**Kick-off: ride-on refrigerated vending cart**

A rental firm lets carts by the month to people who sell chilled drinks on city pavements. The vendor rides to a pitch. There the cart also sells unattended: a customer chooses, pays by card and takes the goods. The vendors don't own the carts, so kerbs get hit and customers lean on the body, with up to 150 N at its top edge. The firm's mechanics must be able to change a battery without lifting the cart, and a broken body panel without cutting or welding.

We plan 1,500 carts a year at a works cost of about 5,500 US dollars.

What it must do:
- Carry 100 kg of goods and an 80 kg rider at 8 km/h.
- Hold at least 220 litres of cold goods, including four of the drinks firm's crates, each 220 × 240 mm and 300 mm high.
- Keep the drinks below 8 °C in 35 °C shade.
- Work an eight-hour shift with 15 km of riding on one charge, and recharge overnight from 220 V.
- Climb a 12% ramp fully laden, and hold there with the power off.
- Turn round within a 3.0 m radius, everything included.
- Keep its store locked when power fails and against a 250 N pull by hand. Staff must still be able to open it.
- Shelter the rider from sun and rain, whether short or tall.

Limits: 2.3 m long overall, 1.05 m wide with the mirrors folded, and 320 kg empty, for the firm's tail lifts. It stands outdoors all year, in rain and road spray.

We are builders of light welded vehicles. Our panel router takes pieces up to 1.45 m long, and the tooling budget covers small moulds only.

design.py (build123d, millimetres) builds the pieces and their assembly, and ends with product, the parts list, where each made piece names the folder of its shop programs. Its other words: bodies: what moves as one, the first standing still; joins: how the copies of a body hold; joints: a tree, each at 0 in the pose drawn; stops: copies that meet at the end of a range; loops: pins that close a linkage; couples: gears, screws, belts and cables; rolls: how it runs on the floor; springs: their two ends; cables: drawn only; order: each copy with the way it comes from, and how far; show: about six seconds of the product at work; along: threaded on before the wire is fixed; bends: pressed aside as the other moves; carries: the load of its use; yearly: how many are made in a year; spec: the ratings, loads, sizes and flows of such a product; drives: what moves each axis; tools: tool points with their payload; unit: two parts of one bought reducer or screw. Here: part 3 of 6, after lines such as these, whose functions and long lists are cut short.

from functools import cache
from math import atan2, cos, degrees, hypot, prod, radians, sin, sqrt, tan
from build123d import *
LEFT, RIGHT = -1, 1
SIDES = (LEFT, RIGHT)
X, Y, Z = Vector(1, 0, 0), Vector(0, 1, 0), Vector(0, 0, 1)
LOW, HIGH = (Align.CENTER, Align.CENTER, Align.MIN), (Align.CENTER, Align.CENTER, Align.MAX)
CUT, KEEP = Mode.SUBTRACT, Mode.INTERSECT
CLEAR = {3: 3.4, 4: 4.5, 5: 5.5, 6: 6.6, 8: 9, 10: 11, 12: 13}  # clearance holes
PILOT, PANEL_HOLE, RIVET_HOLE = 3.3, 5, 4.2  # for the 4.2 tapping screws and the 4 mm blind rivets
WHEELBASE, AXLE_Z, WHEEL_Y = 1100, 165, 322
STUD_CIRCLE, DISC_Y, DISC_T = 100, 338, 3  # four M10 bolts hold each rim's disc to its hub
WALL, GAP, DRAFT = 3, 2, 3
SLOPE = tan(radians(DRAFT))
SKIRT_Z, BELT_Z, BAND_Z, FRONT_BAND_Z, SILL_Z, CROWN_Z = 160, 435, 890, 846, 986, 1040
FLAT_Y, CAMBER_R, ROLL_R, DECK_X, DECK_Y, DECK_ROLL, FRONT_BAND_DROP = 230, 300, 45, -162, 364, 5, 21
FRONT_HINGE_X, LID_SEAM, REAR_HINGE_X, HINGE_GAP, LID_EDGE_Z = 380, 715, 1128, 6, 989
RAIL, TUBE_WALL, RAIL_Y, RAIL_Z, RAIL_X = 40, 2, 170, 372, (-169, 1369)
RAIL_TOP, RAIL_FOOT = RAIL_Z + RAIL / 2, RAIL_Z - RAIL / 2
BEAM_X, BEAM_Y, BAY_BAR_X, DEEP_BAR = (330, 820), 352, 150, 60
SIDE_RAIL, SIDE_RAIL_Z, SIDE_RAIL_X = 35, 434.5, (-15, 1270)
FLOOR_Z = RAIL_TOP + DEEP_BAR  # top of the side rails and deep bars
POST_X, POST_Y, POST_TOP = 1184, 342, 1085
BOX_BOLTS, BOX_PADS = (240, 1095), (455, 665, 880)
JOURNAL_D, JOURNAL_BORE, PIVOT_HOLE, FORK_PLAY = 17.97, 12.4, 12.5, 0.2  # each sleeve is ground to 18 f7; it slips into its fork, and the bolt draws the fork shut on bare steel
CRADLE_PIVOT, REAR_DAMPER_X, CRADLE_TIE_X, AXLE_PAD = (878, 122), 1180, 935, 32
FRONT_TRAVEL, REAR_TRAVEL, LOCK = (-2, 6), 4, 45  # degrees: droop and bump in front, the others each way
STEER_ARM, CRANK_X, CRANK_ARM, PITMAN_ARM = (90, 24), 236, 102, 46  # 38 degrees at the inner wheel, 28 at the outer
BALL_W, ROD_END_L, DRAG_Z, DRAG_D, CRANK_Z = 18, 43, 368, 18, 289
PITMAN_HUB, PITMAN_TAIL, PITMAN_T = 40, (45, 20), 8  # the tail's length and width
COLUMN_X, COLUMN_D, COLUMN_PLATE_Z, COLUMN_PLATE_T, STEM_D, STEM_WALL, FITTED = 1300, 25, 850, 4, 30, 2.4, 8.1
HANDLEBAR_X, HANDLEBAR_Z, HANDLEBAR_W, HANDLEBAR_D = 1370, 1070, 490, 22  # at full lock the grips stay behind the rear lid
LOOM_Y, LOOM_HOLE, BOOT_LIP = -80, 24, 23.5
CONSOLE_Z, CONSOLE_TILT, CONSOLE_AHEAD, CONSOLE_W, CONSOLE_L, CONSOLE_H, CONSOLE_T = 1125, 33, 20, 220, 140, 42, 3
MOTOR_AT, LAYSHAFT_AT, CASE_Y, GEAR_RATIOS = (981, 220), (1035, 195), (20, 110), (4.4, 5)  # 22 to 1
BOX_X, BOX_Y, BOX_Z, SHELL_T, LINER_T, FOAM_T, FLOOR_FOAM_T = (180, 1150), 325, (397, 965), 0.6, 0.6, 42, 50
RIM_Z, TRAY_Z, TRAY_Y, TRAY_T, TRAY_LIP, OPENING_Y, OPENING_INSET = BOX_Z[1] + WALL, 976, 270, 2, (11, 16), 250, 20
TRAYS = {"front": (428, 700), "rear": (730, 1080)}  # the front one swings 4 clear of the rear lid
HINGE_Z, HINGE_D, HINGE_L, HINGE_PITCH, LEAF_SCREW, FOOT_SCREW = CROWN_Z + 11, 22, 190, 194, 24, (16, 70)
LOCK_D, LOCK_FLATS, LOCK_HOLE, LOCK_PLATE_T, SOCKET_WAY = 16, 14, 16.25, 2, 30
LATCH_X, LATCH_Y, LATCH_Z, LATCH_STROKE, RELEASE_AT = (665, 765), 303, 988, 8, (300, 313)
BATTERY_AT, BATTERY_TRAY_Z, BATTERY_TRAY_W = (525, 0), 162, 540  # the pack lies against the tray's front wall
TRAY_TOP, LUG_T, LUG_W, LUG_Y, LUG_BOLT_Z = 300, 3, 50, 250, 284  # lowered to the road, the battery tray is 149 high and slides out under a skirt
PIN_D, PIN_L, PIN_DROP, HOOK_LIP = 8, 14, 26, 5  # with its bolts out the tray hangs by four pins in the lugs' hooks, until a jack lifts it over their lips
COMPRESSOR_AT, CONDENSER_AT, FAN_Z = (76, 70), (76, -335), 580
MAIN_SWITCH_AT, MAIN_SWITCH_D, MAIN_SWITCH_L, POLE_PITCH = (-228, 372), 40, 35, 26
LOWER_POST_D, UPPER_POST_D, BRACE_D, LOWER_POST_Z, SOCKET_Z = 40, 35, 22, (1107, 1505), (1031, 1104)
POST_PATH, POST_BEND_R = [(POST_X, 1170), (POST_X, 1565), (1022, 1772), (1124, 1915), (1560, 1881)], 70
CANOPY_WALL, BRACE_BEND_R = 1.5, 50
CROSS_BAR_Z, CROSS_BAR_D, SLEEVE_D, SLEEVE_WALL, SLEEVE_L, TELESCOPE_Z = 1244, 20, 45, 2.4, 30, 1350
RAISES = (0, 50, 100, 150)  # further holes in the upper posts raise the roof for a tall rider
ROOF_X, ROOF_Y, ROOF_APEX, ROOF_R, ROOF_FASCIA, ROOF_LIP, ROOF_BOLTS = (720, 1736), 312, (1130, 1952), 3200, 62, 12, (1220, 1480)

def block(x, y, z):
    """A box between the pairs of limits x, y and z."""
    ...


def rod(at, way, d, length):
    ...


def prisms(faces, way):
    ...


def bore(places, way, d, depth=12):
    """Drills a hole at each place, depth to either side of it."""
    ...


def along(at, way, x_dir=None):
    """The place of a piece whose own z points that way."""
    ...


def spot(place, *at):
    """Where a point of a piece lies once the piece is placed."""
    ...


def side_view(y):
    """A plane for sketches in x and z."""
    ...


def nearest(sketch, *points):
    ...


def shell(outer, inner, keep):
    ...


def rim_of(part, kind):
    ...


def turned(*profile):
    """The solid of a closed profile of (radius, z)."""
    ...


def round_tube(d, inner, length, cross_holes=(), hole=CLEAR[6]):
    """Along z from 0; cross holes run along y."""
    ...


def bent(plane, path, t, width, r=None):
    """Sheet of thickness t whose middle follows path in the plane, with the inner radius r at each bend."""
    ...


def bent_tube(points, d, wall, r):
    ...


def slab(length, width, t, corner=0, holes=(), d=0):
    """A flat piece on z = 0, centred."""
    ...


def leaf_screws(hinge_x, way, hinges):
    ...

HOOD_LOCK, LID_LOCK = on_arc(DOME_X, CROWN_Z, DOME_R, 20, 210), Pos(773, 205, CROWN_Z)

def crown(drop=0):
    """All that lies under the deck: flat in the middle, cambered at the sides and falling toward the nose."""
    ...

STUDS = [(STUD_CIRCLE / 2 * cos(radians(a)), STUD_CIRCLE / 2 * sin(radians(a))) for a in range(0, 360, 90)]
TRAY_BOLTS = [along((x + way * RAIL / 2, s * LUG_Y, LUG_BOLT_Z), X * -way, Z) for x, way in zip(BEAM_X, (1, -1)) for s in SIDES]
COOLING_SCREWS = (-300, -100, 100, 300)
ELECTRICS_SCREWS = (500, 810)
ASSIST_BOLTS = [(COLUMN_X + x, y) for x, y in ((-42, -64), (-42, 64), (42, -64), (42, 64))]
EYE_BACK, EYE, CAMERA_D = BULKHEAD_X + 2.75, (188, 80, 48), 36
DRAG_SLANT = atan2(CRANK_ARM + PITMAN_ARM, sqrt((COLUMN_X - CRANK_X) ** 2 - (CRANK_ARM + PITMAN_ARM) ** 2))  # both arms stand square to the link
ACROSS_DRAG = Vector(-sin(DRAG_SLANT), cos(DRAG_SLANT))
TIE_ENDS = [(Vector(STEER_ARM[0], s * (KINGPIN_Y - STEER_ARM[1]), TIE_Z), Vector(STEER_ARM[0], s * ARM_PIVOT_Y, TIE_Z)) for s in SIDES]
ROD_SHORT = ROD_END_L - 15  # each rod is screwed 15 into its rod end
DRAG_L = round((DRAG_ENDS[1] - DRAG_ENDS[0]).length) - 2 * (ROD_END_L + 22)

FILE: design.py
@cache
def make_pitman_arm():
    """Its tail meets the lock stop."""
    r, (tail, width) = PITMAN_HUB / 2, PITMAN_TAIL
    with BuildPart() as arm:
        with BuildSketch() as outline:
            Polygon((0, -r), (PITMAN_ARM + 14, -14), (PITMAN_ARM + 14, 14), (0, r), align=None)
            Circle(r)
            with Locations((-tail / 2, 0)):
                Rectangle(tail, width)
            fillet(outline.vertices().group_by(Axis.X)[-1], 10)
            fillet([v for v in outline.vertices() if v.X < -10], 2)
            Rectangle(14.2, 14.2, mode=CUT)
            with Locations((PITMAN_ARM, 0)):
                Circle(CLEAR[10] / 2, mode=CUT)
        extrude(amount=PITMAN_T)
    return arm.part


@cache
def make_lock_stop():
    """Welded to the left rail; the pitman arm's tail swings in its notch, and a socket reaches the assist unit's bolts through it."""
    ways, rail = [-ACROSS_DRAG.rotate(Axis.Z, s * LOCK) for s in SIDES], RAIL / 2 - RAIL_Y
    roots = [Z.cross(way) * (s * (PITMAN_TAIL[1] / 2 + 0.1)) for s, way in zip(SIDES, ways)]
    tips = [root + way * (PITMAN_TAIL[0] + 3) for root, way in zip(roots, ways)]
    with BuildSketch() as notch:
        with BuildLine():
            Polyline(tips[0], *roots, tips[1])
            ThreePointArc(tips[0], -ACROSS_DRAG * tips[0].length, tips[1])
        make_face()
        Circle(PITMAN_HUB / 2 + 3)
    with BuildPart() as stop:
        with BuildSketch() as outline:
            Polygon((-70, -8), (-70, -70), (-40, rail), (40, rail), (70, -70), (70, -8), align=None)
            fillet([v for v in outline.vertices() if v.Y > rail + 1], 8)
            add(notch.sketch, mode=CUT)
            with Locations([(x - COLUMN_X, y) for x, y in ASSIST_BOLTS if y < 0]):
                Circle(10, mode=CUT)
        extrude(amount=PITMAN_T)
    return stop.part


def link_rod(ends):
    return round_tube(10, 0, round((ends[1] - ends[0]).length - 2 * ROD_SHORT, 1))


@cache
def make_tie_rod():
    return link_rod(TIE_ENDS[0])


@cache
def make_drag_link():
    """A bar, tapped M10 at both ends for the studs that carry its rod ends."""
    with BuildPart() as link:
        Cylinder(DRAG_D / 2, DRAG_L, align=LOW)
        for d, depth in ((8.5, 34), (10, 28)):
            bore([(0, 0, 0), (0, 0, DRAG_L)], Z, d, depth)
    return link.part


@cache
def make_drag_stud():
    return turned((0, -60), (5, -60), (5, 0), (0, 0))


@cache
def make_rod_end():
    with BuildPart() as housing:
        Cylinder(14, 10)
        add([rod((10, 0, 0), X, 10, 10), rod((17, 0, 0), X, 15, ROD_END_L - 17)])
        Sphere(10.55, mode=CUT)
        add(rod((22, 0, 0), X, 10, 30), mode=CUT)
    return housing.part


@cache
def make_rod_ball():
    with BuildPart() as ball:
        Sphere(10.5)
        Box(30, 30, 15.6, mode=KEEP)
        Cylinder(7, BALL_W)
        Hole(5.1)
    return ball.part


ASSIST_Z, PITMAN_Z = RAIL_TOP + 6, DRAG_Z - BALL_W / 2 - PITMAN_T
COLUMN_Z, STEM_Z = (ASSIST_Z + 112, 1040), (960, CONSOLE_Z)
COLUMN_BOLTS = (COLUMN_Z[0] + 22, 990, 1022)


@cache
def make_assist_unit():
    """Worm gear, motor, torque sensor and driver in one housing, with the column's lower bearings."""
    with BuildPart() as unit:
        add(slab(108, 152, 10, 12, [(x - COLUMN_X, y) for x, y in ASSIST_BOLTS], 8))
        add(turned((0, 10), (40, 10), (48, 28), (48, 72), (30, 80), (30, 105), (0, 105)))
        add([rod((-48, -28, 54), Y, 34, 90), rod((-42, 62, 54), Y, 66, 125)])
        add([rod((0, 0, -1), Z, 25.2, 110), rod((0, 0, 39.8), Z, 84, 24.4)], mode=CUT)
    return unit.part


@cache
def make_assist_shaft():
    foot = PITMAN_Z - ASSIST_Z
    with BuildPart() as shaft:
        add(turned((0, foot + 8), (12.5, foot + 8), (12.5, 40), (41, 40), (41, 64), (12.5, 64), (12.5, 112), (9.95, 112), (9.95, 152), (0, 152)))
        add([block((-7, 7), (-7, 7), (foot + 0.5, foot + 8)).rotate(Axis.Z, degrees(DRAG_SLANT)), rod((0, 0, foot - 18), Z, 12, 19)])
        bore([(0, 0, COLUMN_BOLTS[0] - ASSIST_Z)], Y, FITTED, 20)
    return shaft.part


@cache
def make_column():
    return round_tube(COLUMN_D, 20, COLUMN_Z[1] - COLUMN_Z[0], [z - COLUMN_Z[0] for z in COLUMN_BOLTS], FITTED)


@cache
def make_flange_bearing():
    with BuildPart() as housing:
        with BuildSketch():
            SlotOverall(95, 30)
        extrude(amount=8)
        Cylinder(28, 16, align=LOW)
        add([rod((0, 0, -1), Z, 32.2, 20), rod((0, 0, 3.9), Z, 40.2, 8.2)], mode=CUT)
        bore([(s * 37.5, 0, 0) for s in SIDES], Z, CLEAR[8])
    return housing.part


@cache
def make_flange_bearing_ring():
    with BuildPart() as ring:
        add(turned((12.52, 2), (16, 2), (16, 4), (20, 4), (20, 12), (16, 12), (16, 24), (12.52, 24)))
        bore([(15, 0, 20)], X, 5, 5)
    return ring.part


@cache
def make_stem():
    with BuildPart() as stem:
        add(round_tube(STEM_D, STEM_D - 2 * STEM_WALL, STEM_Z[1] - STEM_Z[0] + 20, [z - STEM_Z[0] for z in COLUMN_BOLTS[1:]], FITTED))
        split(bisect_by=Plane(Location((0, 0, STEM_Z[1] - STEM_Z[0]), (0, CONSOLE_TILT, 0))), keep=Keep.BOTTOM)
    return stem.part


@cache
def make_bar_plate():
    """One on each side of the stem; the handlebar is welded through both."""
    reach = HANDLEBAR_X - COLUMN_X
    with BuildPart() as plate:
        with BuildSketch() as outline:
            Polygon((-12, -22), (reach + 21, -22), (reach + 21, 22), (-12, 22), align=None)
            fillet(outline.vertices().group_by(Axis.X)[-1], 20)
            fillet(outline.vertices().group_by(Axis.X)[0], 4)
            with Locations((reach, 0)):
                Circle(HANDLEBAR_D / 2 + 0.1, mode=CUT)
        extrude(amount=4)
    return plate.part


@cache
def make_handlebar():
    return round_tube(HANDLEBAR_D, HANDLEBAR_D - 4, HANDLEBAR_W)


@cache
def make_grip():
    return turned((11.05, -118), (20, -118), (20, -113), (16, -111), (17, -50), (16, 0), (11.05, 0))


@cache
def make_bar_end():
    return turned((0, -20), (9.04, -20), (9.04, 0), (15, 0), (15, 12), (10, 14), (10, 24), (0, 24))


@cache
def make_switch_pod():
    with BuildPart() as pod:
        add(slab(56, 50, 34, 16))
        Hole(11.05)
        add([block((26, 31), (y - 6, y + 6), (8, 26)) for y in (-9, 9)])
    return pod.part


@cache
def make_brake_lever():
    with BuildPart() as lever:
        add(round_tube(34, 22.1, 18))
        with BuildSketch(Plane.XZ.offset(-6)) as blade:
            Polygon((-14, 0), (-14, 16), (-48, 30), (-66, 70), (-62, 140), (-70, 140), (-76, 66), (-56, 0), align=None)
        extrude(amount=12, dir=-Y)
    return lever.part


@cache
def make_release_lever():
    """Frees the spring brake for pushing, as long as the right hand holds it; the left hand keeps the brake lever."""
    with BuildPart() as lever:
        add([round_tube(34, 22.1, 18), block((-48, -14), (-7, 7), (0, 18)), block((-46, -40), (0, 46), (2, 16)), rod((-36, -7, 9), -Y, 8, 4)])
    return lever.part


CONSOLE_SCREWS = [(a * (CONSOLE_L / 2 - 25), b * (CONSOLE_W / 2 + 8)) for a in SIDES for b in SIDES]
CONSOLE_LEADS = [(-22, s * 42) for s in SIDES]
CONSOLE_HOLES = {"key": (-80, 19), "stop": (80, 22)}  # y, diameter


@cache
def make_console_plate():
    with BuildPart() as plate:
        add(slab(CONSOLE_L + 12, CONSOLE_W + 32, CONSOLE_T, 2, CONSOLE_SCREWS, CLEAR[4]))
        bore([(*at, 0) for at in CONSOLE_LEADS], Z, LOOM_HOLE)
    return plate.part


@cache
def console_form(inset=0):
    with BuildPart() as form:
        with BuildSketch():
            RectangleRounded(CONSOLE_L - 2 * inset, CONSOLE_W - 2 * inset, 24 - inset)
        extrude(amount=CONSOLE_H - inset, taper=5)
        fillet(form.faces().sort_by(Axis.Z)[-1].edges(), 9 - inset)
        add(block((-110, 110), (-170, 170), (-10, WALL - inset)))
    return form.part


def keyed(d, play=0):
    """A panel switch's neck, with a flat against turning."""
    with BuildSketch() as neck:
        Circle(d / 2 + play)
        with Locations((d - 1.5 + play, 0)):
            Rectangle(d, d, mode=CUT)
        fillet(neck.vertices().group_by(Axis.X)[-1], 3.2 + play)
    return neck.sketch


@cache
def console_windows():
    with BuildSketch() as windows:
        RectangleRounded(70, 110, 5)
        for y, d in CONSOLE_HOLES.values():
            with Locations((0, y)):
                add(keyed(d, 0.1))
    return windows.sketch.faces()


@cache
def make_console():
    with BuildPart() as console:
        add(shell(console_form(), console_form(WALL), block((-CONSOLE_L / 2 - 6, CONSOLE_L / 2 + 6), (-CONSOLE_W / 2 - 16, CONSOLE_W / 2 + 16), (0, 60))))
        add(prisms(console_windows(), Z * 60), mode=CUT)
        bore([(x, y, 0) for x, y in CONSOLE_SCREWS], Z, CLEAR[4], 5)
    return console.part


@cache
def make_dash_display():
    with BuildPart() as display:
        add(slab(82, 122, 3, 8))
        add(slab(69.8, 109.8, 20, 5).moved(Pos(0, 0, -20)))
    return display.part


@cache
def make_key_switch():
    with BuildPart() as switch:
        extrude(keyed(CONSOLE_HOLES["key"][1]), amount=-30)
        add([turned((0, 0), (13, 0), (12, 5), (0, 5)), block((-11, 11), (-1.5, 1.5), (4, 26))])
    return switch.part


@cache
def make_stop_button():
    with BuildPart() as button:
        extrude(keyed(CONSOLE_HOLES["stop"][1]), amount=-32)
        add(turned((0, 0), (15, 0), (15, 6), (10, 6), (10, 13), (20, 13), (19, 20), (0, 23)))
    return button.part


@cache
def make_key_nut():
    return nut(CONSOLE_HOLES["key"][1], 24, 4)


@cache
def make_button_nut():
    return nut(CONSOLE_HOLES["stop"][1], 27, 5)


GEAR_AXES = [(WHEELBASE, AXLE_Z), LAYSHAFT_AT, MOTOR_AT]
SPANS = [hypot(a[0] - b[0], a[1] - b[1]) for a, b in zip(GEAR_AXES, GEAR_AXES[1:])]
FINAL_PINION, FIRST_PINION = SPANS[0] / (1 + GEAR_RATIOS[1]), SPANS[1] / (1 + GEAR_RATIOS[0])  # pitch radii
AXLE_END, MOTOR_L, BRAKE_L, RELEASE_ARM = 299, 150, 42, 82


def on_axis(k, y):
    return (GEAR_AXES[k][0], y, GEAR_AXES[k][1])


def case_outline(y, inset):
    with BuildSketch(side_view(y)) as outline:
        for at, r in zip(GEAR_AXES, (68, 60, 60)):
            with Locations(at):
                Circle(r - inset)
    return outline.sketch


@cache
def make_transaxle():
    """Split aluminium case with its axle tubes, mounting pads and drum brake plates."""
    a, b = CASE_Y
    with BuildPart() as case:
        extrude(case_outline(a, 0), amount=b - a, dir=Y)
        extrude(case_outline(b - 30, -6), amount=12, dir=Y)
        add(rod(on_axis(0, -AXLE_END), Y, 40, 2 * AXLE_END))
        for s in SIDES:
            add([rod(on_axis(0, s * AXLE_END), Y * -s, 136, 5), block((WHEELBASE - 45, WHEELBASE + 45), (s * RAIL_Y - 20, s * RAIL_Y + 20), (CRADLE_PIVOT[1] + RAIL / 2, CRADLE_PIVOT[1] + RAIL / 2 + 7))])
        extrude(case_outline(a + 6, 5), amount=b - a - 12, dir=Y, mode=CUT)
        add([rod(on_axis(0, -310), Y, 20.2, 620), rod(on_axis(1, a + 2), Y, 15.2, b - a - 4), rod(on_axis(2, a - 1), Y, 15.2, b - a - 1)], mode=CUT)
        bore([(WHEELBASE + u * AXLE_PAD, s * RAIL_Y, 145) for s in SIDES for u in SIDES], Z, CLEAR[8], 6)
    return case.part


def half_shaft(inner_end):
    """Along z from the cart's middle, with the brake drum that carries the wheel."""
    with BuildPart() as shaft:
        add(turned((0, inner_end), (10, inner_end), (10, DISC_Y - 14), (59, DISC_Y - 14), (59, AXLE_END + 0.2), (66, AXLE_END + 0.2), (66, DISC_Y), (29.8, DISC_Y), (29.8, DISC_Y + 8), (0, DISC_Y + 8)))
        bore([(x, y, DISC_Y) for x, y in STUDS], Z, 10, 15)
    return shaft.part


@cache
def make_left_shaft():
    return half_shaft(-sum(CASE_Y) / 2 + 0.2)


@cache
def make_right_shaft():
    return half_shaft(sum(CASE_Y) / 2 + 0.2)


@cache
def make_differential():
    a, b = CASE_Y
    r = FINAL_PINION * GEAR_RATIOS[1] - 0.1
    return turned((10.1, a + 6.2), (r, a + 6.2), (r, a + 28), (20, a + 28), (20, b - 6.2), (10.1, b - 6.2))


@cache
def make_layshaft():
    a, b = CASE_Y
    r = FIRST_PINION * GEAR_RATIOS[0] - 0.1
    return turned((0, a + 2.2), (7.5, a + 2.2), (7.5, a + 6.2), (FINAL_PINION, a + 6.2), (FINAL_PINION, b - 28), (r, b - 28), (r, b - 10), (7.5, b - 10), (7.5, b - 2.2), (0, b - 2.2))


@cache
def make_rotor():
    """With the first pinion on its shaft."""
    a, b = CASE_Y
    return turned((0, a - MOTOR_L - 25), (7.5, a - MOTOR_L - 25), (7.5, a - 130), (32, a - 130), (32, a - 20), (7.5, a - 20), (7.5, b - 28), (FIRST_PINION, b - 28), (FIRST_PINION, b - 10), (7.5, b - 10), (7.5, b - 2.2), (0, b - 2.2))


@cache
def make_motor():
    a = CASE_Y[0]
    return turned((7.6, a), (60, a), (60, a - 12), (56, a - 12), (56, a - MOTOR_L), (7.6, a - MOTOR_L), (7.6, a - 140), (50, a - 140), (50, a - 128), (32.6, a - 128), (32.6, a - 22), (50, a - 22), (50, a - 10), (7.6, a - 10))


@cache
def make_motor_brake():
    """Spring-applied; a Bowden cable draws its release lever toward the abutment on its cover."""
    z = CASE_Y[0] - MOTOR_L
    with BuildPart() as brake:
        add(turned((7.7, z), (46, z), (46, z - BRAKE_L + 4), (42, z - BRAKE_L), (0, z - BRAKE_L), (0, z - 27), (7.7, z - 27)))
        add([block((-8, 8), (-RELEASE_ARM - 8, -38), (z - u, z - u + 4)) for u in (24, BRAKE_L)])
        bore([(0, -RELEASE_ARM, z - BRAKE_L)], Z, 3, 5)
    return brake.part


# ---------------------------------------------------------------- Cold box, lids and cooling

BOX_MID, BOX_L = sum(BOX_X) / 2, BOX_X[1] - BOX_X[0]
INSIDE_X, INSIDE_Y, INSIDE_Z = (BOX_X[0] + SHELL_T + FOAM_T, BOX_X[1] - SHELL_T - FOAM_T), BOX_Y - SHELL_T - FOAM_T, BOX_Z[0] + SHELL_T + FLOOR_FOAM_T  # the liner's outer faces
WALL_H, WALL_MID = BOX_Z[1] - INSIDE_Z, (BOX_Z[1] + INSIDE_Z) / 2
DRAIN_AT, DRAIN_D, DRAIN_BORE, DRAIN_HOLE, PIPE_HOLE = (980, -215), 24, 14, 24.5, 14

PROBE_AT, PROBE_L, PROBE_REACH = (0, 685), 100, 50  # y, z; it stands that far into the box's air, midway between the cooled walls
PIPE_D, PIPE_WALL, COIL_PASSES, COIL_PITCH, COIL_BEND_R, COIL_END_X, LAGGING_D = 8, 0.8, 6, 80, 16, 125, 26
COIL_TOP, COIL_X, COIL_Y = WALL_MID + (COIL_PASSES - 1) * COIL_PITCH / 2, (INSIDE_X[0] + 12, INSIDE_X[1] - 30), INSIDE_Y + PIPE_D / 2
COIL_FOOT, COIL_CROSS_X = 2 * WALL_MID - COIL_TOP, INSIDE_X[0] - COIL_BEND_R  # there it crosses from wall to wall, inside the end foam
COUPLING = (9.6, PIPE_D + 0.1, 20)  # outside, bore, length
PIPE_HOLES = [(s * COIL_Y, COIL_TOP) for s in SIDES]
SKID, RIM_PLATE, MULLION, STRIKE = (BOX_BOLTS[1] - BOX_BOLTS[0] + 40, 25, 6), (41, 2 * BOX_Y, 6), (60, 10), (52, 80, 1.5)
CEILING_Z, CEILING_T = 935, 2
TOP_FOAM_T = BOX_Z[1] - CEILING_Z - CEILING_T
ANCHOR_T, LATCH_PLATE = 3, (184, 40, 68)  # of rim cheeks and latch plate; the latter's length, shelf and leg
HINGE_FOOT, LATCH_FOOT, CORD_Z = RIM_Z + RIM_PLATE[2], RIM_Z + ANCHOR_T, RIM_Z + 11
RIM_PLATES = ((FRONT_HINGE_X, 1), (REAR_HINGE_X, -1))  # x, and the way its cheeks reach
CHEEK_RIVETS, LATCH_RIVETS = [(10, 892), (62, 892), (30, 940)], [(-70, 948), (70, 948), (-25, 914), (25, 914)]  # x from the plate's middle, z
SHELL_RIVETS = [(x + way * u, s, z) for s in SIDES for x, way in RIM_PLATES for u, z in CHEEK_RIVETS] + [(LID_SEAM + u, RIGHT, z) for u, z in LATCH_RIVETS]  # x, side, z
RIVET_ROOM = 8  # across and deep, in the foam behind each
GROOVE_W, POCKET_R = 10, 6  # of the router's cuts in the foam boards


def wrap(ends, short, half, foot, t, drain):
    """Floor and long walls in one U, that much short of each end."""
    y, z = half - t / 2, foot + t / 2
    with BuildPart() as part:
        add(bent(Plane.YZ.offset(sum(ends) / 2), [(-y, BOX_Z[1]), (-y, z), (y, z), (y, BOX_Z[1])], t, ends[1] - ends[0] - 2 * short, 1))
        bore([(*DRAIN_AT, z)], Z, drain)
    return part.part


def shell_cap(holes):
    """Its outer face on x = 0; the flanges lap outside the wrap, and the adhesive fills their corners."""
    t, relief = SHELL_T, 1.5
    y, z = BOX_Y + t / 2, BOX_Z[0] - t / 2
    with BuildPart() as part:
        add(bent(Plane.XY.offset((sum(BOX_Z) + relief) / 2), [(18, -y), (t / 2, -y), (t / 2, y), (18, y)], t, BOX_Z[1] - BOX_Z[0] - relief, 1))
        add(bent(side_view(0), [(t / 2, z + 50), (t / 2, z), (18, z)], t, 2 * (BOX_Y - relief), 1))
        bore([(0, *at) for at in holes], X, PIPE_HOLE)
    return part.part


@cache
def make_shell():
    with BuildPart() as part:
        add(wrap(BOX_X, SHELL_T + 1, BOX_Y, BOX_Z[0], SHELL_T, DRAIN_HOLE))
        bore([(x, s * RAIL_Y, BOX_Z[0]) for x in BOX_BOLTS for s in SIDES], Z, CLEAR[8])
        bore([(x, s * BOX_Y, z) for x, s, z in SHELL_RIVETS], Y, RIVET_HOLE)
    return part.part


@cache
def make_shell_end():
    """Slides on over the coil's tails."""
    return shell_cap(PIPE_HOLES)


@cache
def make_shell_back():
    return shell_cap([(-PROBE_AT[0], PROBE_AT[1])])


@cache
def make_liner():
    return wrap(INSIDE_X, LINER_T, INSIDE_Y, INSIDE_Z, LINER_T, DRAIN_BORE)


@cache
def make_liner_end():
    """Covers the liner's whole section, and is TIG welded to it all round: the tub is tight."""
    with BuildPart() as end:
        with BuildSketch(Plane.YZ) as outline:
            with Locations((0, WALL_MID)):
                Rectangle(2 * INSIDE_Y, WALL_H)
            fillet(outline.vertices().group_by(Axis.Y)[0], 1 + LINER_T)
        extrude(amount=LINER_T)
    return end.part


@cache
def make_liner_back():
    """Like the liner's front end; the probe is sealed into its hole."""
    with BuildPart() as back:
        add(make_liner_end())
        bore([(0, -PROBE_AT[0], PROBE_AT[1])], X, PIPE_D + 0.2)
    return back.part


@cache
def make_skid():
    """Inside the shell's floor; takes the mounting bolts."""
    return slab(*SKID, 3, [(x - sum(BOX_BOLTS) / 2, 0) for x in BOX_BOLTS], 6)


@cache
def make_box_mount():
    return slab(70, 34, BOX_Z[0] - RAIL_TOP, 4, [(0, 0)], CLEAR[6])


def pocket(x, y, length, width, r=POCKET_R):
    with BuildSketch() as outline, Locations((x, y)):
        RectangleRounded(length, width, r)
    return outline.sketch.face()


def coil_side():
    """The corners on one long wall as x, z: from the tail down to the crossing."""
    corners = [(x, COIL_TOP - k * COIL_PITCH) for k in range(COIL_PASSES) for x in COIL_X[:: -1 if k % 2 else 1]]
    return [(COIL_END_X, COIL_TOP), *corners[1:-1], (COIL_CROSS_X, COIL_FOOT)]


def coil_path(side):
    return [*(Vector(x, side * COIL_Y, z) for x, z in coil_side()), Vector(COIL_CROSS_X, side * 0.5, COIL_FOOT)]


@cache
def skid_pockets():
    return [(pocket(sum(BOX_BOLTS) / 2 - BOX_MID, s * RAIL_Y, SKID[0] + 4, SKID[1] + 4), SKID[2]) for s in SIDES]


@cache
def make_floor_foam():
    with BuildPart() as board:
        add(slab(BOX_L - 2 * SHELL_T, 2 * (BOX_Y - SHELL_T), FLOOR_FOAM_T, 0, [(DRAIN_AT[0] - BOX_MID, DRAIN_AT[1])], DRAIN_HOLE))
        for face, depth in skid_pockets():
            extrude(face, amount=depth, dir=Z, mode=CUT)
        bore([(x - BOX_MID, s * RAIL_Y, 0) for x in BOX_BOLTS for s in SIDES], Z, 8, FLOOR_FOAM_T + 1)
    return board.part


@cache
def coil_groove(side):
    """The middle line of the groove in a side board, and its depth."""
    with BuildLine() as line:
        FilletPolyline(*[(x - BOX_MID, side * (z - WALL_MID)) for x, z in coil_side()], radius=COIL_BEND_R)
    return line.wire(), PIPE_D + 0.5


def side_foam(side):
    """Its upper face lies on the liner."""
    (line, depth), r = coil_groove(side), RIVET_ROOM / 2
    room = turned((0, 0), (r, 0), (r, RIVET_ROOM), (0, RIVET_ROOM + 0.6 * r))
    with BuildPart() as board:
        add(slab(BOX_L - 2 * SHELL_T, WALL_H, FOAM_T))
        with BuildSketch(Plane.XY.offset(FOAM_T)):
            trace(line, line_width=GROOVE_W)
            with Locations((COIL_CROSS_X - BOX_MID, side * (COIL_FOOT - WALL_MID))):
                Circle(GROOVE_W / 2)
        extrude(amount=-depth, mode=CUT)
        add([room.moved(Pos(x - BOX_MID, side * (z - WALL_MID), 0)) for x, s, z in SHELL_RIVETS if s == side], mode=CUT)
    return board.part


@cache
def make_left_foam():
    return side_foam(LEFT)


@cache
def make_right_foam():
    return side_foam(RIGHT)


@cache
def crossing_groove():
    """The middle line of the groove in the end board, and its depth."""
    return Wire([Edge.make_line(*[(s * (INSIDE_Y + GROOVE_W), WALL_MID - COIL_FOOT) for s in SIDES])]), COIL_BEND_R + GROOVE_W / 2


@cache
def make_end_foam():
    """Its lower face lies on the liner."""
    line, depth = crossing_groove()
    with BuildPart() as board:
        add(slab(2 * INSIDE_Y, WALL_H, FOAM_T))
        with BuildSketch():
            trace(line, line_width=GROOVE_W)
        extrude(amount=depth, dir=Z, mode=CUT)
    return board.part


@cache
def make_back_foam():
    return slab(2 * INSIDE_Y, WALL_H, FOAM_T, 0, [(PROBE_AT[0], PROBE_AT[1] - WALL_MID)], PIPE_D)


def openings(grow=0, x=0):
    """The box's two openings, grown all round and moved by x."""
    return [pocket((a + b) / 2 + x, 0, b - a + 2 * (grow - OPENING_INSET), 2 * (OPENING_Y + grow), 20 + grow) for a, b in TRAYS.values()]


@cache
def top_foam_cuts():
    """The rebate for the mullion with its depth, and the windows for the ceiling's collars."""
    return [(pocket(LID_SEAM - BOX_MID, 0, MULLION[0] + 2, 2 * INSIDE_Y + 20), MULLION[1])], openings(7, -BOX_MID)


@cache
def make_top_foam():
    """Shut in between ceiling and rim, round both openings and under the mullion."""
    rebates, windows = top_foam_cuts()
    with BuildPart() as board:
        add(slab(INSIDE_X[1] - INSIDE_X[0] - 3, 2 * INSIDE_Y - 3, TOP_FOAM_T))
        for face, depth in (*rebates, *((window, TOP_FOAM_T) for window in windows)):
            extrude(face.moved(Pos(0, 0, TOP_FOAM_T)), amount=depth, dir=-Z, mode=CUT)
    return board.part


@cache
def ceiling_form(inset=0):
    """A plate with a drafted plug for each opening."""
    z = CEILING_Z + CEILING_T - inset
    with BuildPart() as form:
        add(block((BOX_X[0] - 20, BOX_X[1] + 20), (-BOX_Y - 20, BOX_Y + 20), (z - 20, z)))
        for face in openings(CEILING_T - inset + (BOX_Z[1] - z) * SLOPE):
            extrude(face.moved(Pos(0, 0, z)), amount=BOX_Z[1] + 8 - inset - z, dir=Z, taper=DRAFT)
        fillet(form.edges().group_by(Axis.Z)[-1], 6 - inset)
        fillet([e for face in form.faces().filter_by(Plane.XY) for wire in face.inner_wires() for e in wire.edges()], 3 + inset)
    return form.part


@cache
def make_ceiling():
    """A washable skin under the top foam, whose collars line both openings up to the rim; silicone seals it to rim and liner all round."""
    edge, top = LINER_T + 0.1, BOX_Z[1] - 0.1
    return shell(ceiling_form(), ceiling_form(CEILING_T), block((INSIDE_X[0] + edge, INSIDE_X[1] - edge), (edge - INSIDE_Y, INSIDE_Y - edge), (CEILING_Z - 1, top)))


@cache
def make_cam_strike():
    """Bonded under the ceiling, where the rear lid's cam bears."""
    return slab(*STRIKE, 4)


@cache
def make_left_coil():
    """Half of the evaporator: along one wall of the liner, and to the middle of its front. Its tail is brazed ahead of the box."""
    return bent_tube(coil_path(LEFT), PIPE_D, PIPE_WALL, COIL_BEND_R)


@cache
def make_right_coil():
    return bent_tube(coil_path(RIGHT), PIPE_D, PIPE_WALL, COIL_BEND_R)


@cache
def make_coil_coupling():
    """Joins the halves inside the end foam; it is silver-soldered and leak-tested before the foam goes on."""
    return round_tube(*COUPLING)


@cache
def make_tail_lagging():
    return round_tube(LAGGING_D, PIPE_D, BOX_X[0] - COIL_END_X - 1.5)


@cache
def make_drain():
    """Bonded under the liner's floor, so that nothing stands proud of it."""
    return turned((DRAIN_BORE / 2, 0), (DRAIN_BORE / 2, -50), (5, -55), (5, -69), (8, -69), (8, -58), (DRAIN_D / 2, -54), (DRAIN_D / 2, 0))


FOOT_SCREWS = [(-FOOT_SCREW[0], b * FOOT_SCREW[1]) for b in (-1, 0, 1)]  # on the side away from the leaf: under the locked neighbour, or one-way screws behind the rear lid
HINGES = [(FRONT_HINGE_X, 0, -1), *[(FRONT_HINGE_X, s, 1) for s in SIDES], *[(REAR_HINGE_X, s, -1) for s in SIDES]]  # x, place across, the way its leaf points
HINGE_SCREWS = [(x + way * u, k * HINGE_PITCH + v) for x, k, way in HINGES for u, v in FOOT_SCREWS]
LATCH_SCREWS = [(x + u, LATCH_Y) for x in LATCH_X for u in (-32, 32)]


@cache
def make_box_rim():
    """The thermal breaker: it caps liner, foam and shell."""
    with BuildPart() as rim:
        with BuildSketch(Plane.XY.offset(BOX_Z[1])):
            with Locations((BOX_MID, 0)):
                RectangleRounded(BOX_L + 6, 2 * BOX_Y, 2)
            add(openings(), mode=CUT)
            with Locations((LID_SEAM, BOX_Y)):
                Rectangle(LATCH_PLATE[0] + 2, 2 * ANCHOR_T, mode=CUT)
        extrude(amount=WALL)
        bore([(x, y, RIM_Z) for x, y in LATCH_SCREWS], Z, CLEAR[4], 5)
    return rim.part


@cache
def make_rim_plate():
    """Lies across the rim and carries the hinges; a cheek at each end leads their loads into the shell."""
    return slab(*RIM_PLATE, 0, [(x - FRONT_HINGE_X, y) for x, y in HINGE_SCREWS[:9]], 4)


@cache
def make_rim_cheek():
    """Welded to a rim plate's end and riveted to the shell's wall, clear of the end's flange."""
    half, neck = RIM_PLATE[0] / 2, BOX_Z[1] + 1
    with BuildPart() as cheek:
        with BuildSketch() as outline:
            Polygon((-half, HINGE_FOOT), (-half, neck), (-2, neck), (-2, 880), (74, 880), (74, 915), (half, HINGE_FOOT), align=None)
            fillet(outline.vertices().group_by(Axis.Y)[0], 6)
            fillet(nearest(outline, (-2, neck)), 1.5)
            with Locations(CHEEK_RIVETS):
                Circle(RIVET_HOLE / 2, mode=CUT)
        extrude(amount=ANCHOR_T / 2, both=True)
    return cheek.part


@cache
def make_mullion():
    """Backs the rim between its two openings, where both gaskets press."""
    return slab(2 * (INSIDE_Y - LINER_T) - 1, *MULLION)


@cache
def make_latch_plate():
    """An angle over the box's edge: both latches are screwed to its shelf, and its leg is riveted to the shell."""
    (length, shelf, leg), y, z = LATCH_PLATE, BOX_Y + ANCHOR_T / 2, RIM_Z + ANCHOR_T / 2
    with BuildPart() as plate:
        add(bent(Plane.YZ.offset(LID_SEAM), [(BOX_Y - shelf, z), (y, z), (y, RIM_Z - leg)], ANCHOR_T, length))
        bore([(*at, z) for at in LATCH_SCREWS], Z, 4)
        bore([(LID_SEAM + u, y, v) for u, v in LATCH_RIVETS], Y, RIVET_HOLE)
    return plate.part


@cache
def make_hinge_strip():
    return slab(24, 2 * FLAT_Y - 4, 3, 3, [(0, y) for _, y in leaf_screws(0, 0, (-1, 0, 1))], CLEAR[4])


@cache
def make_hinge_base():
    """The fixed part of a friction hinge, its axis along y through the origin; a key on its pin stops the leaf at 90 degrees."""
    foot, barrel = HINGE_FOOT - HINGE_Z, HINGE_L / 2 - 20
    with BuildPart() as base:
        add(slab(44, HINGE_L, 4, 4, FOOT_SCREWS, CLEAR[4]).moved(Pos(0, 0, foot)))
        for s in SIDES:
            add([rod((0, s * HINGE_L / 2, 0), Y * -s, HINGE_D, 20), block((-2, 2), (s * barrel, s * HINGE_L / 2), (foot, 0))])
        add([block((-2, 2), (-barrel, barrel), (foot, -45)), rod((0, -barrel, 0), Y, 8, 2 * barrel), block((-1.5, 1.5), (-10, 10), (-7, 0))])
    return base.part


@cache
def make_hinge_leaf():
    barrel, seat = HINGE_L / 2 - 20.15, CROWN_Z - HINGE_Z
    with BuildPart() as leaf:
        add([rod((0, -barrel, 0), Y, HINGE_D - 0.2, 2 * barrel), block((3, 34), (-38, 38), (seat, seat + 4))])
        bore([(0, 0, 0)], Y, 8.1, barrel + 1)
        add(rod((0, -10.2, 0), Y, 15, 20.4) & block((-8, 1.5), (-11, 11), (-8, 1.5)), mode=CUT)
        bore([(x, y, seat) for x, y in leaf_screws(0, 1, [0])], Z, 4)
    return leaf.part


KEEPER_T, KEEPER_REACH, BOLT_GAP = 1.5, 10.5, 5  # the shelf's edge and the bolt's tip, from the tray
KEEPER_SEAT = along((0, TRAY_Y + 0.2 + (LATCH_Z + 6 - TRAY_Z) * SLOPE, LATCH_Z + 6), (0, 1, -SLOPE), X)
KEEPER_HOLES = [KEEPER_SEAT * Pos(s * 14, 0, KEEPER_T) for s in SIDES]


@cache
def tray_form(which, inset=0):
    """A tub whose flange follows the underside of the lid's skin."""
    a, b = TRAYS[which]
    with BuildPart() as form:
        with BuildSketch(Plane.XY.offset(TRAY_Z + inset)), Locations(((a + b) / 2, 0)):
            RectangleRounded(b - a - 2 * inset, 2 * (TRAY_Y - inset), 12 - inset)
        extrude(amount=75, taper=-DRAFT)
        fillet(form.faces().sort_by(Axis.Z)[0].edges(), 5 - inset)
        add(block((a - 40, b + 40), (-TRAY_Y - 45, TRAY_Y + 45), (TRAY_Z, 1070)) - crown(WALL + TRAY_T - inset))
        wall = lambda f: abs(f.normal_at().Z) < 0.1 and f.center().Z < 1020
        fillet([edge for edge in rim_of(form.part, wall) if edge.center().Z > 1020], 2 + inset)
    return form.part


def lid_tray(which, latch_x):
    """The lid's inner skin, of plastic so that it leads no heat past foam and gasket."""
    (a, b), (end, side) = TRAYS[which], TRAY_LIP
    with BuildPart() as tray:
        add(shell(tray_form(which), tray_form(which, TRAY_T), block((a - end, b + end), (-TRAY_Y - side, TRAY_Y + side), (TRAY_Z - 1, CROWN_Z))))
        bore([hole.position + X * latch_x for hole in KEEPER_HOLES], KEEPER_SEAT.z_axis.direction, CLEAR[4], 6)
    return tray.part


@cache
def make_front_tray():
    return lid_tray("front", LATCH_X[0])


@cache
def make_rear_tray():
    """A socket reaches the lock's nut through it."""
    with BuildPart() as tray:
        add(lid_tray("rear", LATCH_X[1]))
        bore([(LID_LOCK.position.X, LID_LOCK.position.Y, TRAY_Z)], Z, SOCKET_WAY)
    return tray.part


@cache
def make_keeper():
    """Screwed to a tray's wall; its shelf lies under the latch's bolt."""
    z = LATCH_Z - 4.5 - KEEPER_T / 2
    top, knee = (spot(KEEPER_SEAT, 0, 0, KEEPER_T / 2) + Vector(0, SLOPE, 1) * up for up in (8, z - LATCH_Z - 6))
    with BuildPart() as keeper:
        add(bent(Plane.YZ, [(top.Y, top.Z), (knee.Y, z), (TRAY_Y + KEEPER_REACH, z)], KEEPER_T, 44))
        bore([hole.position for hole in KEEPER_HOLES], KEEPER_SEAT.z_axis.direction, CLEAR[4], 3)
    return keeper.part


def lid_foam(which, *locks):
    a, b = TRAYS[which]
    return slab(b - a - 16, 2 * TRAY_Y - 20, FOAM_T, 0, [(at.X - (a + b) / 2, at.Y) for at in locks], SOCKET_WAY)


@cache
def make_front_lid_foam():
    return lid_foam("front")


@cache
def make_rear_lid_foam():
    return lid_foam("rear", LID_LOCK.position)


def gasket(which):
    """A thin-walled bulb, 10 high; the lid squeezes it to 8 with 40 N a metre, which leaves 30 N on the latch's bolt."""
    length, width = TRAYS[which][1] - TRAYS[which][0] - 2 * OPENING_INSET + 8, 2 * OPENING_Y + 8
    with BuildPart() as seal:
        add(slab(length + 20, width + 20, 10, 34))
        add(slab(length, width, 10, 24), mode=CUT)
        fillet(seal.faces().sort_by(Axis.Z)[-1].edges(), 3)
    return seal.part


@cache
def make_front_gasket():
    return gasket("front")


@cache
def make_rear_gasket():
    return gasket("rear")


@cache
def make_latch():
    """Sprung shut, and drawn by its gear motor or by the release cord; it holds the lid's contact."""
    z = LATCH_Z - LATCH_FOOT
    with BuildPart() as latch:
        add(slab(78, 30, 2, 3, [(-32, 0), (32, 0)], PANEL_HOLE))
        add(slab(48, 40, 25, 3))
        add([block((-6.1, 6.1), (-21, 0), (z - 4.1, z + 4.1)), block((-9.1, 9.1), (-2, 4 + LATCH_STROKE), (z - 5.1, z + 5.1))], mode=CUT)
    return latch.part


@cache
def make_latch_bolt():
    z, tip = LATCH_Z - LATCH_FOOT, TRAY_Y + BOLT_GAP - LATCH_Y
    with BuildPart() as bolt:
        add([block((-6, 6), (tip, 0), (z - 4, z + 4)), block((-9, 9), (-2, 4), (z - 5, z + 5))])
        chamfer(bolt.edges().filter_by(Axis.X).group_by(Axis.Y)[0].sort_by(Axis.Z)[-1], 7)
    return bolt.part


@cache
def make_release_pull():
    """Under the locked hood; it draws both latches when the power is gone."""
    z = CORD_Z - RIM_Z
    with BuildPart() as pull:
        add([slab(30, 20, 2, 3), block((-8, 15), (-6, 6), (0, z + 6)), rod((-14, 0, z), X, 5, 8)])
        with Locations((-24, 0, z)):
            Torus(11, 2)
    return pull.part


@cache
def make_crate():
    with BuildPart() as crate:
        add(slab(220, 240, 300, 12))
        add(slab(214, 234, 300, 9).moved(Pos(0, 0, 3)), mode=CUT)
        add([block((u - 14, u + 14), (-130, 130), (z, z + 110)) for u in range(-80, 81, 40) for z in (25, 160)], mode=CUT)
        add([block((-120, 120), (u - 14, u + 14), (z, z + 110)) for u in range(-80, 81, 40) for z in (25, 160)], mode=CUT)
    return crate.part


COMPRESSOR_FEET = [(a * 35, b * 85) for a in SIDES for b in SIDES]
CONDENSER_FEET = [(a * 40, 56) for a in SIDES]
COOLING_X = (SIDE_RAIL_X[0], BAY_BAR_X + 16)


@cache
def make_cooling_tray():
    mid = sum(COOLING_X) / 2
    with BuildPart() as tray:
        add(bent(side_view(0), [(COOLING_X[0], FLOOR_Z + 22), (COOLING_X[0], FLOOR_Z + 1), (COOLING_X[1], FLOOR_Z + 1)], 2, 760))
        bore([(BAY_BAR_X, y, FLOOR_Z) for y in COOLING_SCREWS], Z, PANEL_HOLE)
        bore([(COMPRESSOR_AT[0] + x, COMPRESSOR_AT[1] + y, FLOOR_Z) for x, y in COMPRESSOR_FEET], Z, CLEAR[6])
        bore([(CONDENSER_AT[0] + x, CONDENSER_AT[1] + y, FLOOR_Z) for x, y in CONDENSER_FEET], Z, PILOT)
        bore([(mid, s * 230, FLOOR_Z) for s in SIDES], Z, 40)
    return tray.part


@cache
def make_compressor():
    with BuildPart() as compressor:
        with BuildSketch(Plane.XY.offset(14)):
            Ellipse(60, 68)
        extrude(amount=124)
        fillet(compressor.faces().sort_by(Axis.Z)[-1].edges(), 40)
        add(slab(100, 200, 3, 12, COMPRESSOR_FEET, CLEAR[6]).moved(Pos(0, 0, 12)))
        add([block((-22, 22), (55, 122), (40, 125)), rod((0, -50, 100), -Y, 8, 40), rod((25, -45, 60), -Y, 8, 40)])
    return compressor.part


@cache
def make_grommet():
    return round_tube(22, CLEAR[6], 12)


@cache
def make_condenser():
    """Finned block with its foot, filter-drier, the frame of its fan, and a shroud that reaches to the louvres."""
    z = FAN_Z - FLOOR_Z - 2
    with BuildPart() as condenser:
        add([block((-72, 72), (-18, 18), (0, z + 100)), block((-52, 52), (0, 66), (0, 2)), rod((60, 24, z + 70), Z, 18, 70)])
        add([block((x - 2.5, x + 2.5), (-19, 19), (z - 90 + k * 62, z - 34 + k * 62)) for x in range(-60, 61, 8) for k in range(3) if x < 46 or k < 2], mode=CUT)
        add(block((-72, 72), (-50, -18), (z - 100, z + 100)) - block((-71, 71), (-50, -18), (z - 99, z + 99)))
        add(fan_frame().moved(along((0, 18, z), Y, X)))
        bore([(x, y, 0) for x, y in CONDENSER_FEET], Z, PANEL_HOLE, 3)
    return condenser.part


def fan_frame():
    with BuildPart() as fan:
        add(slab(120, 120, 25, 8))
        add(rod((0, 0, 0), Z, 116, 25), mode=CUT)
        add([block((-59, 59), (-3, 3), (0, 3)), block((-3, 3), (-59, 59), (0, 3)), rod((0, 0, 0), Z, 40, 3), rod((0, 0, 0), Z, 6, 20), rod((0, 0, 12), Z, 12, 4)])
        add([round_tube(d, d - 3, 1.5).moved(Pos(0, 0, 25)) for d in range(22, 120, 16)] + [block((-59, 59), (-1, 1), (25, 27)), block((-1, 1), (-59, 59), (25, 27))])  # its guard
    return fan.part


@cache
def make_fan_rotor():
    with BuildPart() as rotor:
        add(rod((0, 0, 3.2), Z, 40, 20))
        add([block((18, 55), (-11, 11), (-0.7, 0.7)).rotate(Axis.X, 35).moved(Pos(0, 0, 14)).rotate(Axis.Z, k * 360 / 7) for k in range(7)])
        add([rod((0, 0, 0), Z, 6.1, 20.2), rod((0, 0, 11.9), Z, 12.2, 4.2)], mode=CUT)
    return rotor.part


# ---------------------------------------------------------------- Electrics

BATTERY, BATTERY_FOOT, CHARGER, HORN = (330, 400, 140), 8, (230, 130, 70), (60, 60, 30)
BATTERY_BOLTS = [(a * 125, b * 216) for a in SIDES for b in SIDES]  # from above, through the pack's feet
BATTERY_PLUG = Vector(BATTERY_AT[0], BATTERY_AT[1] - BATTERY[1] / 2, BATTERY_TRAY_Z + 100)  # on the left wall, in reach under the skirt once the tray is down
TRAY_PINS = [p * Pos(-PIN_DROP, 0, -LUG_T - FORK_PLAY - 2) for p in TRAY_BOLTS]
UNITS = {  # on the electrics plate: y, z, width, height, depth
    "Traction controller": (-175, 565, 190, 120, 55),
    "Contactor": (-110, 690, 60, 60, 60),
    "Main fuse": (-250, 690, 80, 36, 32),
    "Converter": (-190, 790, 150, 70, 40),
    "Kiosk computer": (150, 765, 170, 110, 45),
    "Board case": (90, 590, 140, 110, 40),
}
PLUGS, PLUG_Z, PLATE_WAY = (-38, -19, 0, 19, 38), 14, (295, 675)  # the board's sockets along each long edge; the opening in the plate
LEAD_PITCH = 4.5
ENTRIES = {  # the leads of each socket in the lower and upper row: their diameter, and their places side by side
    -1: [(6, [0]), (3.5, SIDES), (3.5, SIDES), (3.5, SIDES), (3.5, [-1, 0, 1])],
    1: [(4, [0]), (4, [0]), (3, SIDES), (5, [0]), (4, [0])],
}
BOARD, BOARD_T, BOARD_HOLES, BOARD_RISE = (110, 80), 1.6, [(a * 50, b * 35) for a in SIDES for b in SIDES], 9


def unit_screws(width):
    return [(s * (width / 2 + 8), 0) for s in SIDES]


def unit(width, height, depth, fins=0):
    """A closed housing on a base with two ears."""
    with BuildPart() as housing:
        add(slab(width + 30, min(height, 40), 2, 4, unit_screws(width), PANEL_HOLE))
        add(slab(width, height, depth, 5))
        if fins:
            add([block((x - 3, x + 3), (-height, height), (depth - fins, depth)) for x in range(15 - width // 2, width // 2 - 10, 10)], mode=CUT)
    return housing.part


@cache
def make_battery_tray():
    inset = RAIL / 2 + LUG_T + FORK_PLAY + 1
    a, b, z = BEAM_X[0] + inset, BEAM_X[1] - inset, BATTERY_TRAY_Z - 1
    with BuildPart() as tray:
        add(bent(side_view(0), [(a, TRAY_TOP), (a, z), (b, z), (b, TRAY_TOP)], 2, BATTERY_TRAY_W))
        bore([p.position for p in TRAY_BOLTS], X, CLEAR[8])
        bore([(BATTERY_AT[0] + x, BATTERY_AT[1] + y, z) for x, y in BATTERY_BOLTS], Z, CLEAR[8])
        bore([p.position for p in TRAY_PINS], X, PIN_D + 0.2)
    return tray.part


@cache
def make_battery():
    with BuildPart() as battery:
        add([slab(*BATTERY, 10), slab(BATTERY[0] - 50, BATTERY[1] + 56, BATTERY_FOOT, 10, BATTERY_BOLTS, CLEAR[8])])
        socket = along(BATTERY_PLUG - (*BATTERY_AT, BATTERY_TRAY_Z), -Y, X)
        add([socket * (slab(64, 44, 12, 10) - slab(56.4, 36.4, 12, 6.2)), socket * block((-8, 8), (-22.6, -22), (7, 12))])
    return battery.part


@cache
def make_battery_plug():
    """Sealed and safe to touch; its thumb lever latches it in the pack's socket, and its leads leave upward."""
    with BuildPart() as plug:
        add([slab(56, 36, 36, 6), block((-8, 8), (-24.7, -16), (30, 34)), block((-8, 8), (-24.7, -22.7), (3, 34)), block((-8, 8), (-22.7, -22.05), (3, 7))])
        add([rod((s * 13, 16, 22), Y, 16, 10) for s in SIDES])
    return plug.part


@cache
def make_charger():
    return unit(*CHARGER, 10)


@cache
def make_horn():
    with BuildPart() as horn:
        add(unit(*HORN))
        add([round_tube(d, d - 5, 3).moved(Pos(0, 0, HORN[2] - 3)) for d in range(14, 52, 12)], mode=CUT)
    return horn.part


@cache
def make_main_switch():
    """A quarter turn of its key parts the battery from everything else."""
    with BuildPart() as switch:
        extrude(keyed(MAIN_SWITCH_D), amount=-MAIN_SWITCH_L)
        add([turned((0, 0), (27, 0), (27, 5), (22, 8), (0, 8)), block((-5, 5), (-20, 20), (7, 22))])
    return switch.part


@cache
def make_switch_nut():
    return nut(MAIN_SWITCH_D, 46, 6)


@cache
def make_charge_inlet():
    return turned((0, -24), (12, -24), (12, 0), (17, 0), (17, 12), (15, 14), (0, 14))


@cache
def make_inlet_nut():
    return nut(24, 30, 5)


@cache
def make_weld_nut():
    return nut(8, 14, 6.5)


@cache
def make_earth_lug():
    with BuildPart() as lug:
        add([round_tube(12, 6.4, 1), block((-1.5, 1.5), (4, 12), (0, 1)), rod((0, 8, 2), Y, 4, 10)])
    return lug.part


TIE_RISE = 20


def cable_tie(width, height):
    """A loop round the x axis, on its self-adhesive base."""
    with BuildPart() as tie:
        with BuildSketch(Plane.YZ), Locations((0, TIE_RISE)):
            RectangleRounded(width + 2.4, height + 2.4, 6.2)
            RectangleRounded(width, height, 5, mode=CUT)
        extrude(amount=2.4, both=True)
        add([slab(19, 19, 2, 2), slab(8, 8, TIE_RISE - height / 2 - 0.5, 1)])
    return tie.part


@cache
def make_loom_tie():
    return cable_tie(64, 26)


@cache
def make_cable_tie():
    return cable_tie(12, 12)


@cache
def make_probe():
    """Pushed through the back of the box; its bead lies in the tip, on a plastic stem that leads no heat in from the wall."""
    return turned((0, 0), (2, 0), (2, 12), (PIPE_D / 2, 18), (PIPE_D / 2, PROBE_L), (0, PROBE_L))


@cache
def make_electrics_plate():
    with BuildPart() as plate:
        add(slab(2 * POST_Y + 30, 370, 2, 6, [(s * POST_Y, z - sum(ELECTRICS_SCREWS) / 2) for s in SIDES for z in ELECTRICS_SCREWS], PANEL_HOLE))
        bore([(y + u, z - sum(ELECTRICS_SCREWS) / 2, 0) for y, z, width, _, _ in UNITS.values() for u, _ in unit_screws(width)], Z, PILOT)
        bore([(PLATE_WAY[0], PLATE_WAY[1] - sum(ELECTRICS_SCREWS) / 2, 0)], Z, 44)
    return plate.part


@cache
def make_traction_controller():
    return unit(*UNITS["Traction controller"][2:], 14)


@cache
def make_contactor():
    return unit(*UNITS["Contactor"][2:])


@cache
def make_main_fuse():
    return unit(*UNITS["Main fuse"][2:])


@cache
def make_converter():
    return unit(*UNITS["Converter"][2:], 10)


@cache
def make_kiosk_computer():
    return unit(*UNITS["Kiosk computer"][2:], 8)


CASE_SCREWS, GLAND_L, GLAND_FOOT = [(a * 64, b * 49) for a in SIDES for b in SIDES], 96, 6


@cache
def make_board_case():
    width, height, depth = UNITS["Board case"][2:]
    with BuildPart() as case:
        add(unit(width, height, depth))
        add(slab(width - 6, height - 6, depth, 3).moved(Pos(0, 0, 3)), mode=CUT)
        add([rod((x, y, 0), Z, 7, BOARD_RISE) for x, y in BOARD_HOLES] + [rod((x, y, 0), Z, 9, depth) for x, y in CASE_SCREWS])
        add([rod((x, y, 2), Z, 3, 10) for x, y in BOARD_HOLES] + [rod((x, y, depth - 10), Z, 3, 10) for x, y in CASE_SCREWS], mode=CUT)
        add([block((-GLAND_L / 2, GLAND_L / 2), (s * (height / 2 - 4), s * height), (GLAND_FOOT, depth)) for s in SIDES], mode=CUT)
    return case.part


def gland_strip(row):
    """A hole of its own size for each lead, slit to take it with its plug on; the strip slides into the case's wall, and the lid presses it shut."""
    depth = UNITS["Board case"][4]
    with BuildPart() as strip:
        add(block((-GLAND_L / 2, GLAND_L / 2), (-1.5, 1.5), (GLAND_FOOT, depth)))
        add([block((-GLAND_L / 2 - 2, GLAND_L / 2 + 2), (s * 1.5, s * 3.5), (GLAND_FOOT - 2, depth)) for s in SIDES])
        for x, (d, places) in zip(PLUGS, ENTRIES[row]):
            bore([(x + k * LEAD_PITCH, 0, PLUG_Z) for k in places], Y, d)
    return strip.part


@cache
def make_lower_gland_strip():
    return gland_strip(-1)


@cache
def make_gland_strip():
    return gland_strip(1)


@cache
def make_case_lid():
    return slab(*UNITS["Board case"][2:4], 3, 5, CASE_SCREWS, CLEAR[3])


@cache
def make_body_board():
    return slab(*BOARD, BOARD_T, 0, BOARD_HOLES, 3.2)


@cache
def make_eye():
    return unit(*EYE)


@cache
def make_camera():
    with BuildPart() as camera:
        add(slab(CAMERA_D + 30, 24, 2, 4, unit_screws(CAMERA_D), PANEL_HOLE))
        add(turned((0, 0), (CAMERA_D / 2, 0), (CAMERA_D / 2, 47), (9, 51), (9, 65), (0, 65)))
    return camera.part


@cache
def make_text_strip():
    with BuildPart() as strip:
        add(slab(BEAM_X[1] - BEAM_X[0] + 20, 24, 2, 3, [(s * (BEAM_X[1] - BEAM_X[0]) / 2, 0) for s in SIDES], PANEL_HOLE))
        add(slab(450, 64, 22, 3).moved(Pos(0, 0, -10)))
    return strip.part


# ---------------------------------------------------------------- Canopy

POST_POINTS = [Vector(x, 0, z) for x, z in POST_PATH]
SLANT, ROOF_RUN = ((POST_POINTS[k + 1] - POST_POINTS[k]).normalized() for k in (1, 3))


def on_roof_run(x, below=0):
    """On the post's top run, or that far below it."""
    return POST_POINTS[3] + ROOF_RUN * ((x - POST_POINTS[3].X) / ROOF_RUN.X) + ROOF_RUN.cross(Y) * -below


ROOF_BOLT_Z = on_roof_run(sum(ROOF_BOLTS) / 2).Z


BRACE_FOOT = POST_POINTS[1] + SLANT * 72  # where the axes meet


def brace_path():
    under = (UPPER_POST_D + BRACE_D) / 2
    knee = on_roof_run(1395, under)
    return [BRACE_FOOT + (knee - BRACE_FOOT).normalized() * 11, knee, on_roof_run(1512, under)]


@cache
def make_upper_post():
    with BuildPart() as post:
        add(bent_tube(POST_POINTS, UPPER_POST_D, CANOPY_WALL, POST_BEND_R))
        bore([(POST_X, 0, TELESCOPE_Z - rise) for rise in RAISES], Y, CLEAR[6], 20)
        bore([on_roof_run(x) for x in ROOF_BOLTS], Y, CLEAR[6], 20)
    return post.part


@cache
def make_brace():
    """Its foot is notched to the post."""
    with BuildPart() as brace:
        add(bent_tube(brace_path(), BRACE_D, CANOPY_WALL, BRACE_BEND_R))
        bore([BRACE_FOOT], SLANT, UPPER_POST_D, 30)
    return brace.part
